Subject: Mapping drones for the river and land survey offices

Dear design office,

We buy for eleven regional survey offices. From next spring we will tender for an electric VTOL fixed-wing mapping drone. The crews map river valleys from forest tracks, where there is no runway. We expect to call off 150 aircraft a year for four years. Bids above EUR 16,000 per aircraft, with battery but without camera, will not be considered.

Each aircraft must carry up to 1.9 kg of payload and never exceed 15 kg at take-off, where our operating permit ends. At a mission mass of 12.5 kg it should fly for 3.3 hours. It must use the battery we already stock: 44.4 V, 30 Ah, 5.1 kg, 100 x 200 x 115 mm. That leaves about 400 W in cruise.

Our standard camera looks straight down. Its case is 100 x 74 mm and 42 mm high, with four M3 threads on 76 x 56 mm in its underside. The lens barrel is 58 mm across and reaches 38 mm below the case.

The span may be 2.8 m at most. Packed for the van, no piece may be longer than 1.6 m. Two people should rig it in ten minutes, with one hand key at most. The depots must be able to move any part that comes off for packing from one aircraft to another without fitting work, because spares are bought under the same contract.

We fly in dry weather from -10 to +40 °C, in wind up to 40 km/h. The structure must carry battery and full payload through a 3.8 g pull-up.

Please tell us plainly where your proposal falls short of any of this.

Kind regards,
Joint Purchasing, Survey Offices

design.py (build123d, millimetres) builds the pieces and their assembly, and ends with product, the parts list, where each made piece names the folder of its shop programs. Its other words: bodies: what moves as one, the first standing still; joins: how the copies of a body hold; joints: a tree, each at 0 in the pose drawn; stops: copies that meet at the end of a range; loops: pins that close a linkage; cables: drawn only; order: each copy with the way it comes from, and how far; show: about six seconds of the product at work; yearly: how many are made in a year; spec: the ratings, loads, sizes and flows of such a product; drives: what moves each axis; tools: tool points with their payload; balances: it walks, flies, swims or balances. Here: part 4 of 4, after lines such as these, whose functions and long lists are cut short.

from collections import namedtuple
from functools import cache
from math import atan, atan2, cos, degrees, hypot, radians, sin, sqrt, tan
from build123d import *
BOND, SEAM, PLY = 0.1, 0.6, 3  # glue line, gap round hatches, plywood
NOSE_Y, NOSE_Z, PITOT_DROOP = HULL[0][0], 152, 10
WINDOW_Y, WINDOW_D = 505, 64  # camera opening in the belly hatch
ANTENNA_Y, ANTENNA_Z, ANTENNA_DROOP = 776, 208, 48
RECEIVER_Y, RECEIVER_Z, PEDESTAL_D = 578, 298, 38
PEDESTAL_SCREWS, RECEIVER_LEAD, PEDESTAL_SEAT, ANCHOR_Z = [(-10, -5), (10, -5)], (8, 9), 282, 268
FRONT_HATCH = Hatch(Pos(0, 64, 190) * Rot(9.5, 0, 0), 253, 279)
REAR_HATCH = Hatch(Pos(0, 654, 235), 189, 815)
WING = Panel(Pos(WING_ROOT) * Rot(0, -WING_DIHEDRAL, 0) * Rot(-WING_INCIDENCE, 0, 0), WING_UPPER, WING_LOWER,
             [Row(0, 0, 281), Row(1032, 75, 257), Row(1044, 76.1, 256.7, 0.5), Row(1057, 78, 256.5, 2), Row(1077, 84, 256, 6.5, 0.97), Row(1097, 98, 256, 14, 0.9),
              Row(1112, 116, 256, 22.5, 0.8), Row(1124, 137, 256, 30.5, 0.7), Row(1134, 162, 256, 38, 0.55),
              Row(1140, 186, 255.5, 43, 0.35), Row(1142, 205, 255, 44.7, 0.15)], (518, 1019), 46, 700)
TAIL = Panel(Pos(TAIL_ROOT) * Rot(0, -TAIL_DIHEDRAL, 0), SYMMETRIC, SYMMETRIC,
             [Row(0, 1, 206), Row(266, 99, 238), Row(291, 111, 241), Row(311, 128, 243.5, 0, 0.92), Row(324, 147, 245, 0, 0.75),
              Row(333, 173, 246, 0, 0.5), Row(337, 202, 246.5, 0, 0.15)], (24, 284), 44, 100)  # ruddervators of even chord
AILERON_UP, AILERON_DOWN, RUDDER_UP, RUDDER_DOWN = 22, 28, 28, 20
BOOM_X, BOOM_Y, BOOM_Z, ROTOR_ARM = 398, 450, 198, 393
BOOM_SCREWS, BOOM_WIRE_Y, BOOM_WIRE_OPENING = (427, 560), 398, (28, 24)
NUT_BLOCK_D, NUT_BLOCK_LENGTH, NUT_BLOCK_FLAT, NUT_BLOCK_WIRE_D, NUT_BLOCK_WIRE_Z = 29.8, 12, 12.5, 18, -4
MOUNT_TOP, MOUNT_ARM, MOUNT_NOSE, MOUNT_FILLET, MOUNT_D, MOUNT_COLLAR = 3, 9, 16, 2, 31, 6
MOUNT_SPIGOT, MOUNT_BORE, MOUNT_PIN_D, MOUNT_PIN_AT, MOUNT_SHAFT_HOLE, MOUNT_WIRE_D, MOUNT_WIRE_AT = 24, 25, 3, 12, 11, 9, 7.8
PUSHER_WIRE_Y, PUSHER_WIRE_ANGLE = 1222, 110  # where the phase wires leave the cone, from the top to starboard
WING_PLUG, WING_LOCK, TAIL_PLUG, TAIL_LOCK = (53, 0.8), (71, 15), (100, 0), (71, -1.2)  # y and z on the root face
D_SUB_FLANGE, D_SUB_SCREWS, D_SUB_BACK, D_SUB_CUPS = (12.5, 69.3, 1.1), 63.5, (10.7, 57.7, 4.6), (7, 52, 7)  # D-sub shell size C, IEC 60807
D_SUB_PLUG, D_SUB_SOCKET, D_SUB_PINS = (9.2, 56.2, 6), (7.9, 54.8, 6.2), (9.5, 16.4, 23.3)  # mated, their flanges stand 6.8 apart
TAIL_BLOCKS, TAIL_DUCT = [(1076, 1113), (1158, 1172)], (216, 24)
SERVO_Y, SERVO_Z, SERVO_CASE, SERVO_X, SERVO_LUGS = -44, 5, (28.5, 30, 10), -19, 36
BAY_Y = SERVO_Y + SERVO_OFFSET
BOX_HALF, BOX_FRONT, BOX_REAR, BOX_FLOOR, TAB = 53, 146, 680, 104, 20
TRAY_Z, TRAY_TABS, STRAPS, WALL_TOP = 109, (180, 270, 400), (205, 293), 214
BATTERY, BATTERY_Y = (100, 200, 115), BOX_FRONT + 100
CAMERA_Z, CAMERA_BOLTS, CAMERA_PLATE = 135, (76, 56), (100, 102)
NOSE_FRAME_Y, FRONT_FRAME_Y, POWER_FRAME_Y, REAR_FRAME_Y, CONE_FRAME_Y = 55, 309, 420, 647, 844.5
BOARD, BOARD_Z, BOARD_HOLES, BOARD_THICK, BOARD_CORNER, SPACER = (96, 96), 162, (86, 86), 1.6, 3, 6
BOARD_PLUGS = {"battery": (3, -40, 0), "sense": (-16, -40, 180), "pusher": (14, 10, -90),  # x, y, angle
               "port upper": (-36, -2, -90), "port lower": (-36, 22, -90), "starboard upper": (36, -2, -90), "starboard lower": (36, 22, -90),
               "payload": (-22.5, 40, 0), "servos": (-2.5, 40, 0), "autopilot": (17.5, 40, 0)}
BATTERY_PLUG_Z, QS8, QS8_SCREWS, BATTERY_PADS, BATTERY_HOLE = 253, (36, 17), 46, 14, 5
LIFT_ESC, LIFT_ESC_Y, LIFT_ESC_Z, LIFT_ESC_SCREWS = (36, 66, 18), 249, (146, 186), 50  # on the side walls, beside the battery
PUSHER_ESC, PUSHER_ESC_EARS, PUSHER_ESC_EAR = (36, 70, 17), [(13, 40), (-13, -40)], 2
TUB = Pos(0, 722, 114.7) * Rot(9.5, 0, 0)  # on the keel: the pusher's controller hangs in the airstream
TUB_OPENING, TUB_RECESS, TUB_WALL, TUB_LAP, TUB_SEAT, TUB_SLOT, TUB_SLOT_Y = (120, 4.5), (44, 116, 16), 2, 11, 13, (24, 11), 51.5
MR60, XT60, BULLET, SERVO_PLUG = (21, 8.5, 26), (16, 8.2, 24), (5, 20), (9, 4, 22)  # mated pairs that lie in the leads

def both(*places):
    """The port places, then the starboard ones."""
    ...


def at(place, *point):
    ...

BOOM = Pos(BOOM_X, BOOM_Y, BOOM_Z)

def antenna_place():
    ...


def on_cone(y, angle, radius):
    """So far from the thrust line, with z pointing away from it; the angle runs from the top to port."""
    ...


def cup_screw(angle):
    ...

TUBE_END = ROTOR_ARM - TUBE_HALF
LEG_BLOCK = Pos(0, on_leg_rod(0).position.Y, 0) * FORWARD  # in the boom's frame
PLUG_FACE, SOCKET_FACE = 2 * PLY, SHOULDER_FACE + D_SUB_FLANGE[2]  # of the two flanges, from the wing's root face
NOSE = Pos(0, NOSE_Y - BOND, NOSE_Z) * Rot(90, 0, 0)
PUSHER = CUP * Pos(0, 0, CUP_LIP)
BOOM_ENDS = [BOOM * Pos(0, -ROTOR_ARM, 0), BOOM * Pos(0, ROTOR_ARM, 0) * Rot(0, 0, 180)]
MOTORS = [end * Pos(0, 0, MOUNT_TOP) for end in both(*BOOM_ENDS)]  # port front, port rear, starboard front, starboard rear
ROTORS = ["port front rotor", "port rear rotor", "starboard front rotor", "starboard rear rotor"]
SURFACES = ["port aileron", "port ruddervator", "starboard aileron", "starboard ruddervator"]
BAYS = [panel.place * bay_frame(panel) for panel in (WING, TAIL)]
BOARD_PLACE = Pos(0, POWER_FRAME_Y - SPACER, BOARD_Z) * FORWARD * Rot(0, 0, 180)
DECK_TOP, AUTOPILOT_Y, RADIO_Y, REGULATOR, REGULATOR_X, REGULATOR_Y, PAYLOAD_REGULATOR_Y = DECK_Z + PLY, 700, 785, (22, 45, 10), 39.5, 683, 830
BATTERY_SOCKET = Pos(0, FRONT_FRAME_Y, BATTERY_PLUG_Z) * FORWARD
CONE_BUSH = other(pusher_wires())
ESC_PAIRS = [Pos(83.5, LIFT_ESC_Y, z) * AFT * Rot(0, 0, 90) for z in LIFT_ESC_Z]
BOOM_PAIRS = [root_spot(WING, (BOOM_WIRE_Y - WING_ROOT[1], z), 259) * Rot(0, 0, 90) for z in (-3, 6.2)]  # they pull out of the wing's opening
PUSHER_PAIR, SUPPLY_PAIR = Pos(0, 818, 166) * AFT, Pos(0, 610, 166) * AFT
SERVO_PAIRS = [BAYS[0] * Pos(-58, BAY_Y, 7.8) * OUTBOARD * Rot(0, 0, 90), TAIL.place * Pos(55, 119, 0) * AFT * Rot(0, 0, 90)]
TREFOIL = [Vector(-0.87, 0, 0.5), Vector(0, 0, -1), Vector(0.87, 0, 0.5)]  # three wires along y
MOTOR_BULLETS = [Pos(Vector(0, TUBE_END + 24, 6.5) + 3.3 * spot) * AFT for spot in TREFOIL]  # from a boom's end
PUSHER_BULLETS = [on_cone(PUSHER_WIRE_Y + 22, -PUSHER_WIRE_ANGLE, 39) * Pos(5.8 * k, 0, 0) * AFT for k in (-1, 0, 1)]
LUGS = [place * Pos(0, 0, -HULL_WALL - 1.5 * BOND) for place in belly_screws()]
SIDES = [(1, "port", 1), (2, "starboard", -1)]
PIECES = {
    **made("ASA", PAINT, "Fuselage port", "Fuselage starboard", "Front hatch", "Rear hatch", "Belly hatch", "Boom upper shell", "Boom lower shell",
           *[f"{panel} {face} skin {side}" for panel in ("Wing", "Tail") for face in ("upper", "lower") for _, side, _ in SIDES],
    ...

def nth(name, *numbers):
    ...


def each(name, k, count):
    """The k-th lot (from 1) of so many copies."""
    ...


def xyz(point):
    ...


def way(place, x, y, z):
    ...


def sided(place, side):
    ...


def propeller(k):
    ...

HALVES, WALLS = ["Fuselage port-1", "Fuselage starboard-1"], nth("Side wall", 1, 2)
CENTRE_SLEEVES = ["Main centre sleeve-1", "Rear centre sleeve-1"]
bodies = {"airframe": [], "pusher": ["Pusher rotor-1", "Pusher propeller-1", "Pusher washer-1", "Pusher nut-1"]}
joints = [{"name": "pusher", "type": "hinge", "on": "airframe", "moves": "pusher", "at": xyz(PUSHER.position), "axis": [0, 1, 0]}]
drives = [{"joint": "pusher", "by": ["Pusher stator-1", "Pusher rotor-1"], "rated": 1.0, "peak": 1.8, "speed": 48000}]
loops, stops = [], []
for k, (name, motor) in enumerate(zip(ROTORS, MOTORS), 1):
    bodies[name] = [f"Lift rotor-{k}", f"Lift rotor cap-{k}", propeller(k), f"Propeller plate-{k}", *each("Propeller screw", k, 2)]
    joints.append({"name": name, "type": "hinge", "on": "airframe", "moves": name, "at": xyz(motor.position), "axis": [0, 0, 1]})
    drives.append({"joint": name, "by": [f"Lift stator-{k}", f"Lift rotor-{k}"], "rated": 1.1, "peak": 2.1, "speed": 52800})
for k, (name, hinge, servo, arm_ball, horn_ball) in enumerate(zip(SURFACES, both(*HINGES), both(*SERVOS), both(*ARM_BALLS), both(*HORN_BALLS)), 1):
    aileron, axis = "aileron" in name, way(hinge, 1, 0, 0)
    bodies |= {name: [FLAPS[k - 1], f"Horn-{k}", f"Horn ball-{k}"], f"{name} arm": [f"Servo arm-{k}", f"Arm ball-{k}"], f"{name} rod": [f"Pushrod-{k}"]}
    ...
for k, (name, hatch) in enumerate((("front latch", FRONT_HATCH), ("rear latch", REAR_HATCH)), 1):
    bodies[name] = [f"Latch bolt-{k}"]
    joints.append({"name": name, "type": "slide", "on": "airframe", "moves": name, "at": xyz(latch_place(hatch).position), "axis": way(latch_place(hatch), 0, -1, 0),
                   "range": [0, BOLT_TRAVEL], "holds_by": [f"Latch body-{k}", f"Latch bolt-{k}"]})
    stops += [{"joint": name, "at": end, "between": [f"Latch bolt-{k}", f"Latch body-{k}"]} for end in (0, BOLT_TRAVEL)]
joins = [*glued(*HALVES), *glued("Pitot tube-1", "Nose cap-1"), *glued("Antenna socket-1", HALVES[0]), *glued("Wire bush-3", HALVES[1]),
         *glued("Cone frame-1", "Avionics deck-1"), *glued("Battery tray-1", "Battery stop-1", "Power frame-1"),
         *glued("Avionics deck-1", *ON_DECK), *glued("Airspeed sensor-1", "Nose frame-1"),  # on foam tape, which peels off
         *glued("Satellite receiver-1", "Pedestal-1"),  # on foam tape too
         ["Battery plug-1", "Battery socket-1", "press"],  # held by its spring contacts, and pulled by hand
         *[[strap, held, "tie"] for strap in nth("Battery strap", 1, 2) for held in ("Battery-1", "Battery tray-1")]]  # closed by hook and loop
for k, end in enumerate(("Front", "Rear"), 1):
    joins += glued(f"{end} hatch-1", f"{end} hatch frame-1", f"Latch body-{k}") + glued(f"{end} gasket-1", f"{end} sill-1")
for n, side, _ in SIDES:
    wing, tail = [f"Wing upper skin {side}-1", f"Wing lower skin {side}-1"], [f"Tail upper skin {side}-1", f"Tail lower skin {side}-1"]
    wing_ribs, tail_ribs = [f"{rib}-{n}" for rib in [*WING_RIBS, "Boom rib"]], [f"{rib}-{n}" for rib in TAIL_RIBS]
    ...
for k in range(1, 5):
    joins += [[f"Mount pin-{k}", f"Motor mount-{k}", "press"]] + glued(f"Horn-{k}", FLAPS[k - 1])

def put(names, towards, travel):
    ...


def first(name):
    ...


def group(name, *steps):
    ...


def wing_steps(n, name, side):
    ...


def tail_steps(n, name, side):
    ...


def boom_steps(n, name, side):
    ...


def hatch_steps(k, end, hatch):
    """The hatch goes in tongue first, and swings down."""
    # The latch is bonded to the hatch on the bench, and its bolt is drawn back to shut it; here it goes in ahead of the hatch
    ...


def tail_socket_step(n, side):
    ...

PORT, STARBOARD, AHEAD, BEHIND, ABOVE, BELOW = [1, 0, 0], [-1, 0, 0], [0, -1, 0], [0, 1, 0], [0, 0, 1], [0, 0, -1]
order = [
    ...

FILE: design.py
    group("chassis", first("@port wall"), put("Battery tray-1", STARBOARD, 15), put("@power frame", STARBOARD, 15),
          put("@rail 1", STARBOARD, 15), put("@rail 2", STARBOARD, 15), put("Avionics deck-1", STARBOARD, 15),
          put("@starboard wall", STARBOARD, 15), put("Front frame-1", AHEAD, 175),
          put("Battery stop-1", AHEAD, 15), put("Rear frame-1", BEHIND, 210), put("Cone frame-1", BEHIND, 15), put(CENTRE_SLEEVES, PORT, 220),
          *[step for n, name, side in SIDES for outboard, inboard in [[way(sided(WING.place, side), x, 0, 0) for x in (side, -side)]] for step in (
              group(f"{name} shoulder", first(f"Shoulder rib-{n}"), put([f"Wing socket-{n}", f"Lock stud-{2 * n - 1}"], outboard, 20),
                    put(each("Wing socket screw", n, 2), outboard, 20), put(each("Wing socket nut", n, 2), inboard, 12),
                    *[put(f"{piece}-{n}", inboard, 12) for piece in ("Stud washer", "Stud nut")]),
              put(f"@{name} shoulder", [side, 0, 0], 20))]),
    put("@chassis", STARBOARD, 130), put(nth("Controller connector", 1, 2, 3, 4), ABOVE, 100),
    put("Controller connector-5", STARBOARD, 80), {"put": ["Supply connector-1"], "path": [[0, 0, -35], [-120, 0, 0]]},
    group("nose frame", first("Nose frame-1"), put("Airspeed sensor-1", BEHIND, 15)), put("@nose frame", STARBOARD, 80),
    {"put": ["Front sill-1"], "path": [[-12, 0, 0], way(FRONT_HATCH.base, 0, 0, 100)]}, put("Rear sill-1", STARBOARD, 170), put("Pedestal anchor-1", STARBOARD, 25),
    group("front block", first("Front tail block-1"), put(nth("Tail insert", 1, 3), ABOVE, 15),
          *[put(f"Stud insert-{n}", way(sided(TAIL.place, side), side, 0, 0), 10) for n, _, side in SIDES]),
    group("rear block", first("Rear tail block-1"), put(nth("Tail insert", 2, 4), ABOVE, 15)), put("@front block", STARBOARD, 45), put("@rear block", STARBOARD, 45),
    *[step for n, lug in enumerate(LUGS, 1) for step in (
        group(f"lug {n}", first(f"Belly lug-{n}"), put(f"Belly insert-{n}", way(lug, 0, 0, 1), 10)), put(f"@lug {n}", [-1, 0, 0.2], 20))],
    group("starboard half", first(HALVES[1]), tail_socket_step(2, -1)), put("@starboard half", STARBOARD, 130),
    put("Nose cap-1", AHEAD, 20), put("Pitot tube-1", way(NOSE * Rot(PITOT_DROOP, 0, 0), 0, 0, 1), 30), put("Fin shoe-1", [0, 0.5, -1], 20),
    put(nth("Shoulder fence", 1, 2), ABOVE, 15), put("Wire bush-3", way(CONE_BUSH, 0, 0, 1), 15),
    *[{"put": names, "path": [[0, -150, 0], [0, 0, 170]]} for names in (["Power board-1"], nth("Board screw", 1, 2, 3, 4))],  # through the front hatch
    {"put": ["Battery socket-1"], "path": [[0, 12, 0], [0, 0, -70], [0, -100, 0], [0, 0, 130]]}, put(nth("Socket screw", 1, 2), AHEAD, 15),
    {"put": ["Autopilot-1", "Servo regulator-1", "Autopilot regulator-1"], "path": [[0, 0, 2], [0, 10, 0], [0, 0, 90]]},  # through the rear hatch
    put(["Radio-1", "Payload regulator-1"], ABOVE, 90),
    put("Pusher controller-1", way(TUB, 0, 0, -1), 25), put(nth("Tub screw", 1, 2), way(TUB, 0, 0, -1), 25),
    put("Pedestal-1", ABOVE, 15), put(nth("Pedestal screw", 1, 2), ABOVE, 35), put("Satellite receiver-1", ABOVE, 15),
    *[put(piece, way(antenna_place(), 0, 0, 1), 15) for piece in ("Antenna nut-1", "Antenna-1")],
    group("camera", first("Camera plate-1"), put("Camera-1", ABOVE, 50), put(nth("Camera screw", 1, 2, 3, 4), BELOW, 15)),
    put("@camera", BELOW, 110), put(nth("Rail screw", 1, 2, 3, 4), BELOW, 70), put("Belly hatch-1", BELOW, 30),
    *[put(f"Belly screw-{n}", way(lug, 0, 0, 1), 12) for n, lug in enumerate(LUGS, 1)],
    group("pusher", first("Pusher mount-1"), put(["Pusher stator-1", "Pusher rotor-1"], BEHIND, 15), put(nth("Pusher screw", 1, 2, 3, 4), AHEAD, 25)), put("@pusher", BEHIND, 25),
    *[put(f"Mount screw-{k}", way(place, 0, 0, 1), 12) for k, place in enumerate(both(cup_screw(45), cup_screw(135)), 1)],
    put(nth("Pusher bullet", 1, 2, 3), STARBOARD, 20), put(["Main joiner-1", "Rear joiner-1"], PORT, 530),
    *[step for n, name, side in SIDES for step in (
        put(f"Lock stud-{2 * n}", way(sided(TAIL.place, side), side, 0, 0), 20),
        tail_steps(n, name, side), put(f"@{name} tail", way(sided(TAIL.place, side), side, 0, 0), 40),
        put(f"Lock screw-{2 * n}", way(sided(TAIL.place, side), 0, 0, 1), 15), put(each("Tail set screw", n, 2), ABOVE, 15),
        wing_steps(n, name, side), put(f"@{name} wing", [side, 0, 0], 320), put(f"Lock screw-{2 * n - 1}", way(sided(WING.place, side), 0, 0, 1), 15),
        *[{"put": [pair], "path": [way(sided(WING.place, side), 31 * side, 0, 0), [0, 0, -40]]} for pair in each("Boom connector", n, 2)[::-1]],
        boom_steps(n, name, side), put(f"@{name} boom", BELOW, 40), put([f"Front boom screw-{n}", f"Rear boom screw-{n}"], ABOVE, 60))],
    {"put": ["Battery-1"], "path": [[0, 0, 12], [0, -44, 0], [0, 0, 170]]},
    *[{"put": [strap], "in_place": "wound"} for strap in nth("Battery strap", 1, 2)], put("Battery plug-1", AHEAD, 15),
    *hatch_steps(1, "Front", FRONT_HATCH), *hatch_steps(2, "Rear", REAR_HATCH),
    put([propeller(k) for k in range(1, 5)], ABOVE, 20), put(nth("Propeller plate", 1, 2, 3, 4), ABOVE, 10), put(nth("Propeller screw", *range(1, 9)), ABOVE, 25),
    put("Pusher propeller-1", BEHIND, 35), put("Pusher washer-1", BEHIND, 20), put("Pusher nut-1", BEHIND, 20),
]

# Rails
#   44.4 V  battery, 30 Ah, with its own protection: 8 AWG, QS8-S plug (110 A, 300 A peak), then the power board (190 A; twelve shunts, 100 V capacitors, surge diode)
#           9 A in cruise, 46 A in hover (60 A at 15 kg), 100 A in transition; all five motors at full thrust take 4 x 36 + 40 = 184 A for seconds
#           J2 to J5  an XT60 and two 12 AWG wires for each lift controller (15 A in hover, 36 A at full thrust)
#           J6        an XT60 and two 12 AWG wires for the pusher controller (40 A peak)
#           J7 to J9  an XT30 for each regulator, each behind its own fuse in a holder: payload 3 A, servos 5 A, autopilot 2 A
#   8.4 V   servo regulator, 10 A: through the autopilot's servo rail to the four servos (1.2 A each when stalled)
#   5.3 V   autopilot regulator, 5 A: autopilot, satellite receiver and airspeed sensor
#   12 V    payload regulator, 5 A: radio and camera
# Drivers and inputs
#   lift motors          three 14 AWG phase wires from a sensorless controller each (57 A peak): MR60 (60 A), a 70 A root contact for each wire, MR60, bullets
#   pusher               three phase wires from its sensorless controller: MR60, bullets; the controllers brake the propellers; no encoders, no fans
#   controllers          autopilot outputs 1 to 4 for lift, and 5 for the pusher, by a signal lead each
#   servos               outputs 6 to 9: ailerons by three small contacts of the root connectors, ruddervators by the tail plugs
#   sensors              receiver with compass: serial and I2C; airspeed: I2C; current and voltage from J10: analogue; camera: trigger
# Start: only by radio, as set in the autopilot; the arming button alone turns no motor
# Stop: the arming button on the receiver, or the stop command by radio, takes the signal from all five controllers; the QS8-S cuts every rail
# Leads of 2 to 3 mm are sheathed, with several cores; the plugs in the sockets of board and avionics, and the ties to the frames, are left off
RED, BLACK, GREY = "red rubber", "black rubber", "grey rubber"
PLUG_HEIGHT, RUN_Z, PORT_ROW = 10, 217, 30  # of the board's sockets; of the signal loom; of the autopilot's sockets from its middle
BATTERY_D, SUPPLY_D, PHASE_D = 6.5, 4.5, 3.5


def lead(d, finish, *corners):
    """A cable that runs straight from corner to corner, and rounds each at 3.6 diameters where there is room."""
    points = [Vector(corner) for corner in corners]
    runs = [b - a for a, b in zip(points, points[1:])]
    backs = [0, *(3.6 * d * tan(radians(a.get_angle(b) / 2)) + 1 for a, b in zip(runs, runs[1:])), 0]
    through = []
    for start, run, before, after in zip(points, runs, backs, backs[1:]):
        spots = (before, run.length - after) if before + after < run.length - 1 else (run.length * before / (before + after),)
        through += [["airframe", xyz(start + run.normalized() * spot), xyz(run.normalized())] for spot in spots]
    return {"d": d, "finish": finish, "through": through}


def mirrored(d, finish, *corners):
    return [lead(d, finish, *[(side * x, y, z) for x, y, z in corners]) for side in (1, -1)]


def servo_lead(panel, *corners):
    """A flat lead of ground, plus and signal, on edge in the port and the starboard panel."""
    up = Vector(way(panel.place, 0, 0, 1.2))
    return [core for k, finish in enumerate((BLACK, RED, GREY), -1) for core in mirrored(1.1, finish, *[corner + k * up for corner in corners])]


def off_board(name, pitch, height, y):
    """The first two corners of a lead that runs forward from a socket's pin."""
    x, across_board, angle = BOARD_PLUGS[name]
    pin = at(BOARD_PLACE * Pos(x, across_board, BOARD_THICK) * Rot(0, 0, angle), pitch, 0, height)
    return pin, Vector(pin.X, y, pin.Z)


def into_autopilot(x, row, z=RUN_Z):
    """The last two corners of a lead that drops into a front (-1) or rear (1) socket."""
    return (x, AUTOPILOT_Y + row * PORT_ROW, z), (x, AUTOPILOT_Y + row * PORT_ROW, DECK_TOP + 8)


def in_wing(span, y, z):
    return at(WING.place, span, y, z)


def through(pair, size, x):
    """Where a wire meets the two ends of a connector."""
    return [at(pair, x, 0, end * size[-1] / 2) for end in (-1, 1)]


def coil(place, start, k):
    """Two loose turns of wire k of three, along a place's y: 60 mm of slack."""
    return [at(place * Rot(0, 120 * k + 90 * n, 0), 0, start + 12.5 * n, 13) for n in range(9)]


# battery to board, and board to the five controllers
CUPS = D_SUB_FLANGE[2] + D_SUB_BACK[2] + D_SUB_CUPS[2]
ESC_FRONT, ESC_REAR, ESC_X = LIFT_ESC_Y - LIFT_ESC[1] / 2, LIFT_ESC_Y + LIFT_ESC[1] / 2, BOX_HALF + PLY + 5
cables = []

for pole, finish in ((1, RED), (-1, BLACK)):
    x, plus = -9 * pole, pole > 0
    pad, ahead = off_board("battery", BATTERY_PADS * plus, 0, 368)
    cables += [lead(BATTERY_D, finish, (x, 180, TRAY_Z + PLY + BATTERY[2]), (x, 180, BATTERY_PLUG_Z - 1), at(BATTERY_SOCKET, x, 0, 50), at(BATTERY_SOCKET, x, 0, 28)),
               lead(BATTERY_D, finish, at(BATTERY_SOCKET, x, 0, -22), (x, ahead.Y, BATTERY_PLUG_Z), ahead, pad)]
    for name, z in zip(("port lower", "port upper"), LIFT_ESC_Z):
        pin, ahead = off_board(name, 7.2 * plus, PLUG_HEIGHT, 366)
        cables += mirrored(SUPPLY_D, finish, pin, ahead, (ESC_X + 4, ahead.Y, ahead.Z), (ESC_X + 2, 305, z + 4 * pole), (ESC_X + 2, ESC_REAR, z + 4 * pole))
    pin, ahead = off_board("pusher", 7.2 * plus, PLUG_HEIGHT, 377)
    front, rear = through(SUPPLY_PAIR, XT60, 3.6 * pole)
    cables += [lead(SUPPLY_D, finish, pin, ahead, (-66, ahead.Y, ahead.Z), (-66, 440, 187 + 2.6 * pole), (-66, 476, 187 + 2.6 * pole), (3.6 * pole, 476, 187 + 2.6 * pole),
                    (3.6 * pole, 548, 187 + 2.6 * pole), front - (0, 22, 0), front),
               lead(SUPPLY_D, finish, rear, at(TUB, 3.6 * pole, -TUB_SLOT_Y, 60), at(TUB, 3.6 * pole, -TUB_SLOT_Y, 5), at(TUB, 3.6 * pole, -PUSHER_ESC[1] / 2, 5))]

# phase wires, from each lift controller through the wing root and the boom to its motor
for motor, (z, esc_pair, boom_pair, end) in enumerate(zip(LIFT_ESC_Z, ESC_PAIRS, BOOM_PAIRS, BOOM_ENDS)):
    for k, spot, bullet in zip((-1, 0, 1), TREFOIL, MOTOR_BULLETS):
        pin = WING_PLUG[0] + (D_SUB_PINS[1 + k], -D_SUB_PINS[1 - k])[motor]
        front, rear = through(esc_pair, MR60, 7 * k)
        cup = in_wing(SOCKET_FACE - CUPS, pin, WING_PLUG[1])
        cables += mirrored(PHASE_D, BLACK, (ESC_X, ESC_FRONT, front.Z), (ESC_X, ESC_FRONT - 15, front.Z), (front.X, ESC_FRONT - 15, front.Z), front)
        cables += mirrored(PHASE_D, BLACK, rear, (rear.X - 5, cup.Y, rear.Z), (rear.X, cup.Y, cup.Z), cup)
        inboard, outboard = through(boom_pair, MR60, 7 * k)
        zigzag = [in_wing(75 + 31 * n, (74, 46)[n % 2] + 4.7 * k, 4 * motor - 3) for n in range(5)]  # 40 mm of slack
        cables += mirrored(PHASE_D, BLACK, *[in_wing(PLUG_FACE + CUPS + run, pin, z) for run, z in ((0, WING_PLUG[1]), (14, 4 * motor - 3))],
                           *zigzag, at(boom_pair, 7 * k, 0, -32), inboard)
        drop, entry = Vector(BOOM_X + 3.6 * motor - 1.8, BOOM_WIRE_Y + 3.6 * k, outboard.Z), BOOM.position + ((-11.9, -8.9, -11.9)[k + 1], 0, -1.8 * k)
        if motor == 0:  # past the leg block
            run = [(drop.X, drop.Y, BOOM_Z - 3.6 * k - 1), *[entry + (0, LEG_BLOCK.position.Y + y, 0) for y in (13, -22)]]
        else:  # through the nut blocks
            run = [(drop.X, y, BOOM_Z + NUT_BLOCK_WIRE_Z + 3.6 * k) for y in (drop.Y, BOOM_SCREWS[1] + 30)]
        outer, inner = through(end * bullet, BULLET, 0)
        cables += mirrored(PHASE_D, BLACK, outboard, drop, *run, *coil(end, 115, k)[::-1], at(end * bullet, 0, 0, 22), inner)
        cables += mirrored(PHASE_D, BLACK, outer, *[at(end * Pos(2.1 * spot), 0, y, MOUNT_WIRE_AT) for y in (TUBE_END + 1, TUBE_END - 8)],
                           *[at(end, 3.6 * k, y, MOUNT_TOP + 2) for y in (30, 23.7)])

# phase wires of the pusher
for k, spot, bullet in zip((-1, 0, 1), TREFOIL[::-1], PUSHER_BULLETS):
    (front, rear), (ahead, behind) = through(PUSHER_PAIR, MR60, 7 * k), through(bullet, BULLET, 0)
    exit_line = [on_cone(y, -PUSHER_WIRE_ANGLE, radius) * Pos(3.6 * k, 0, 0) for y, radius in ((PUSHER_WIRE_Y, 8), (PUSHER_WIRE_Y, 39), (1266, 39), (1266, 24.3))]
    cables += [lead(PHASE_D, BLACK, at(TUB, 4 * k, PUSHER_ESC[1] / 2, 5), at(TUB, 4 * k, TUB_SLOT_Y, 5), at(TUB, 7 * k, TUB_SLOT_Y, 43), front),
               lead(PHASE_D, BLACK, rear, (7 * k, 865, rear.Z), *coil(Pos(0, 0, 200), 920, k), *[2.5 * spot + (0, y, TAIL_DUCT[0] - 3) for y in (1065, 1182)],
                    exit_line[0].position, exit_line[1].position, ahead),
               lead(PHASE_D, BLACK, behind, exit_line[2].position, exit_line[3].position)]

# board to the regulators, and on to their loads
REGULATOR_Z, REGULATOR_HALF = DECK_TOP + REGULATOR[2] / 2, REGULATOR[1] / 2
for name, lane, *ends in (("payload", 31, (31, 545, RUN_Z), (43, 600, 211), (43, 790, 211), (35, PAYLOAD_REGULATOR_Y, REGULATOR_Z), (REGULATOR_HALF, PAYLOAD_REGULATOR_Y, REGULATOR_Z)),
                          *[(name, lane, (lane, 545, RUN_Z), (lane, 570, REGULATOR_Z), (x, 635, REGULATOR_Z), (x, REGULATOR_Y - REGULATOR_HALF, REGULATOR_Z))
                            for name, lane, x in (("servos", 27.5, REGULATOR_X), ("autopilot", 24, -REGULATOR_X))]):
    cables.append(lead(3, RED, *off_board(name, 2.5, PLUG_HEIGHT, 377), (lane, 377, RUN_Z), *ends))
cables += mirrored(3, RED, (REGULATOR_X, REGULATOR_Y + REGULATOR_HALF, REGULATOR_Z), (REGULATOR_X, 720, REGULATOR_Z), (25, 720, REGULATOR_Z))
cables += [lead(2.5, RED, *[(x, y, REGULATOR_Z) for x, y in ((-REGULATOR_HALF, PAYLOAD_REGULATOR_Y - 5), (-33, PAYLOAD_REGULATOR_Y - 5), (-33, RADIO_Y + 20), (-22, RADIO_Y + 20))]),
           lead(2.5, RED, (-REGULATOR_HALF, PAYLOAD_REGULATOR_Y + 4, REGULATOR_Z), (-37, PAYLOAD_REGULATOR_Y + 4, REGULATOR_Z), (-43, 790, 211), (-43, 600, 211),
                (-33, WINDOW_Y + 25, 211), (-33, WINDOW_Y + 25, CAMERA_Z + 45))]

# signals to the lift controllers, the wings and the tail
for n, z in enumerate(LIFT_ESC_Z):
    x, lane, over = ESC_X + 9 + 3 * n, 14.5 + 2.5 * n, 388 + 4 * n
    cables += mirrored(2, GREY, (ESC_X + 9, ESC_REAR, z + 12), (x, 328 + 6 * n, z + 12), (x, 328 + 6 * n, RUN_Z + 3.5), (x, over, RUN_Z + 3.5), (lane, over, RUN_Z + 3.5),
                       (lane, 425, RUN_Z), *into_autopilot(lane, -1))
ROOT_LEAD = in_wing(SOCKET_FACE - CUPS, *WING_PLUG)
cables += mirrored(3, GREY, ROOT_LEAD, (20, ROOT_LEAD.Y, ROOT_LEAD.Z), (20, 430, RUN_Z), *into_autopilot(20, -1))
cables += mirrored(3, GREY, at(TAIL.place, -10, *TAIL_PLUG), at(TAIL.place, -25, *TAIL_PLUG), (6, 1116, 227), (6, 1070, 227), (14, CONE_FRAME_Y, 222), *into_autopilot(12, 1))
for panel, bay, pair, feed, loop in (
        (WING, BAYS[0], SERVO_PAIRS[0],
         [*[in_wing(*corner) for corner in ((PLUG_FACE + CUPS, *WING_PLUG), (24, *WING_PLUG), (36, 56, 8.6), (70, 61.4, 8.6), (280, 61.4, 8.6), (298, 61.4, 2), (528, 82, 2),
                                            (545, 90, -2.9), (594, 148, -2.5))],
          *[at(BAYS[0], x, BAY_Y + y, 7.8) for x, y in ((-98, -14), (-76, -14), (-76, -7), (-98, -7), (-98, 0))]], []),
        (TAIL, BAYS[1], SERVO_PAIRS[1], [at(TAIL.place, span, *TAIL_PLUG) for span in (9, 55)],
         [*[at(TAIL.place, span, 146, 0) for span in (55, 62)], at(BAYS[1], -50, BAY_Y - 9, 7.8)])):
    inboard, outboard = through(pair, SERVO_PLUG, 0)
    cables += servo_lead(panel, *feed, inboard) + servo_lead(panel, outboard, *loop, at(bay, SERVO_X - SERVO_CASE[0] / 2, BAY_Y - 9 * bool(loop), 7.8))

# sensors, camera and radio
LEAD_X, LEAD_Y = RECEIVER_LEAD[0], RECEIVER_Y + RECEIVER_LEAD[1]
cables += [lead(3, BLACK, (LEAD_X, LEAD_Y, RECEIVER_Z), (LEAD_X, LEAD_Y, 250), (2.5, LEAD_Y, RUN_Z), *into_autopilot(2.5, -1)),
           lead(2.5, GREY, *off_board("sense", 0, 3.5, 398), (11, 398, RUN_Z), *into_autopilot(11, -1)),
           lead(2.5, GREY, (-15, NOSE_FRAME_Y + 8, 128), (-32, NOSE_FRAME_Y + 8, 128), (-62, BOX_FRONT - 6, 130), (-66, 200, 123), (-68, 322, 123), (-77, 322, RUN_Z + 7),
                (-77, 396, RUN_Z + 7), (-11, 396, RUN_Z + 8), (-11, 432, RUN_Z), *into_autopilot(-11, -1)),
           lead(2.5, GREY, (-6, WINDOW_Y, CAMERA_Z + 45), (-2.5, WINDOW_Y, RUN_Z), *into_autopilot(-2.5, -1)),
           lead(3, BLACK, (-43, WINDOW_Y + 15, CAMERA_Z + 45), (-43, WINDOW_Y + 15, 204), (-43, 720, 204), (-43, RADIO_Y, 198), (-22, RADIO_Y, 198)),
           lead(2, GREY, (0, RADIO_Y - 20, DECK_TOP + 15), (0, RADIO_Y - 20, RUN_Z), *into_autopilot(0, 1)),
           lead(2, GREY, at(TUB, 0, -PUSHER_ESC[1] / 2, 9.5), at(TUB, 0, 3 - TUB_SLOT_Y, 9.5), at(TUB, 0, 3 - TUB_SLOT_Y, 35), (37, 742, 165), (37, 742, RUN_Z - 6), *into_autopilot(18, 1, RUN_Z - 6)),
           lead(2.5, BLACK, (22, ANTENNA_Y, 198), (32, ANTENNA_Y, 198), at(antenna_place(), 0, 0, -22), at(antenna_place(), 0, 0, -12))]
cables += [lead(3, "clear", at(NOSE * Rot(PITOT_DROOP, 0, 0), x / 4, 0, -20), (x, NOSE_FRAME_Y, 160), (x, 90, 160), (x, 90, 128), (x, NOSE_FRAME_Y + PLY + 10, 128))
           for x in (-6, 6)]  # pitot and static hoses

SPIN = dict(zip(ROTORS, (-1, 1, 1, -1)))  # diagonal rotors turn the same way

product = {
    "name": "VTOL fixed-wing mapping drone",
    "yearly": 150,
    "pieces": PIECES,
    "bodies": bodies,
    "joins": joins,
    "joints": joints,
    "stops": stops,
    "loops": loops,
    "drives": drives,
    "tools": [{"on": "Camera plate-1", "at": [0, WINDOW_Y, CAMERA_Z], "payload_kg": 1.9}],
    "balances": True,
    "cables": cables,
    "order": order,
    "show": [
        {"move": dict(zip(SURFACES, (AILERON_UP, RUDDER_UP, -AILERON_DOWN, RUDDER_UP))), "seconds": 0.7},
        {"move": dict(zip(SURFACES, (-AILERON_DOWN, -RUDDER_DOWN, AILERON_UP, -RUDDER_DOWN))), "seconds": 0.9},
        {"move": {**dict.fromkeys(SURFACES, 0), **{name: 1080 * hand for name, hand in SPIN.items()}}, "seconds": 1.6, "steady": True},
        {"move": {"pusher": 1080, **{name: 2160 * hand for name, hand in SPIN.items()}}, "seconds": 1.6, "steady": True},
        {"move": {"pusher": 2160, **dict(zip(SURFACES, (15, 10, -15, 18)))}, "seconds": 1.4, "steady": True}],
    "spec": {"grams": 12500, "size": [2500, None, None], "volts": 44.4, "watts": 400, "run_hours": 3.3,  # at the stated mission mass
             "loads": [*[{"on": f"Lift stator-{k}", "newtons": 63, "way": ABOVE, "at": xyz(MOTORS[k - 1].position)} for k in (1, 2)],  # full thrust
                       {"on": "Pusher stator-1", "newtons": 60, "way": AHEAD, "at": xyz(PUSHER.position)},
                       {"on": "Battery-1", "newtons": 190, "way": BELOW, "at": [0, BATTERY_Y, TRAY_Z + PLY]},  # battery and payload at 3.8 g
                       {"on": "Camera-1", "newtons": 71, "way": BELOW, "at": [0, WINDOW_Y, CAMERA_Z + PLY]}]},
}
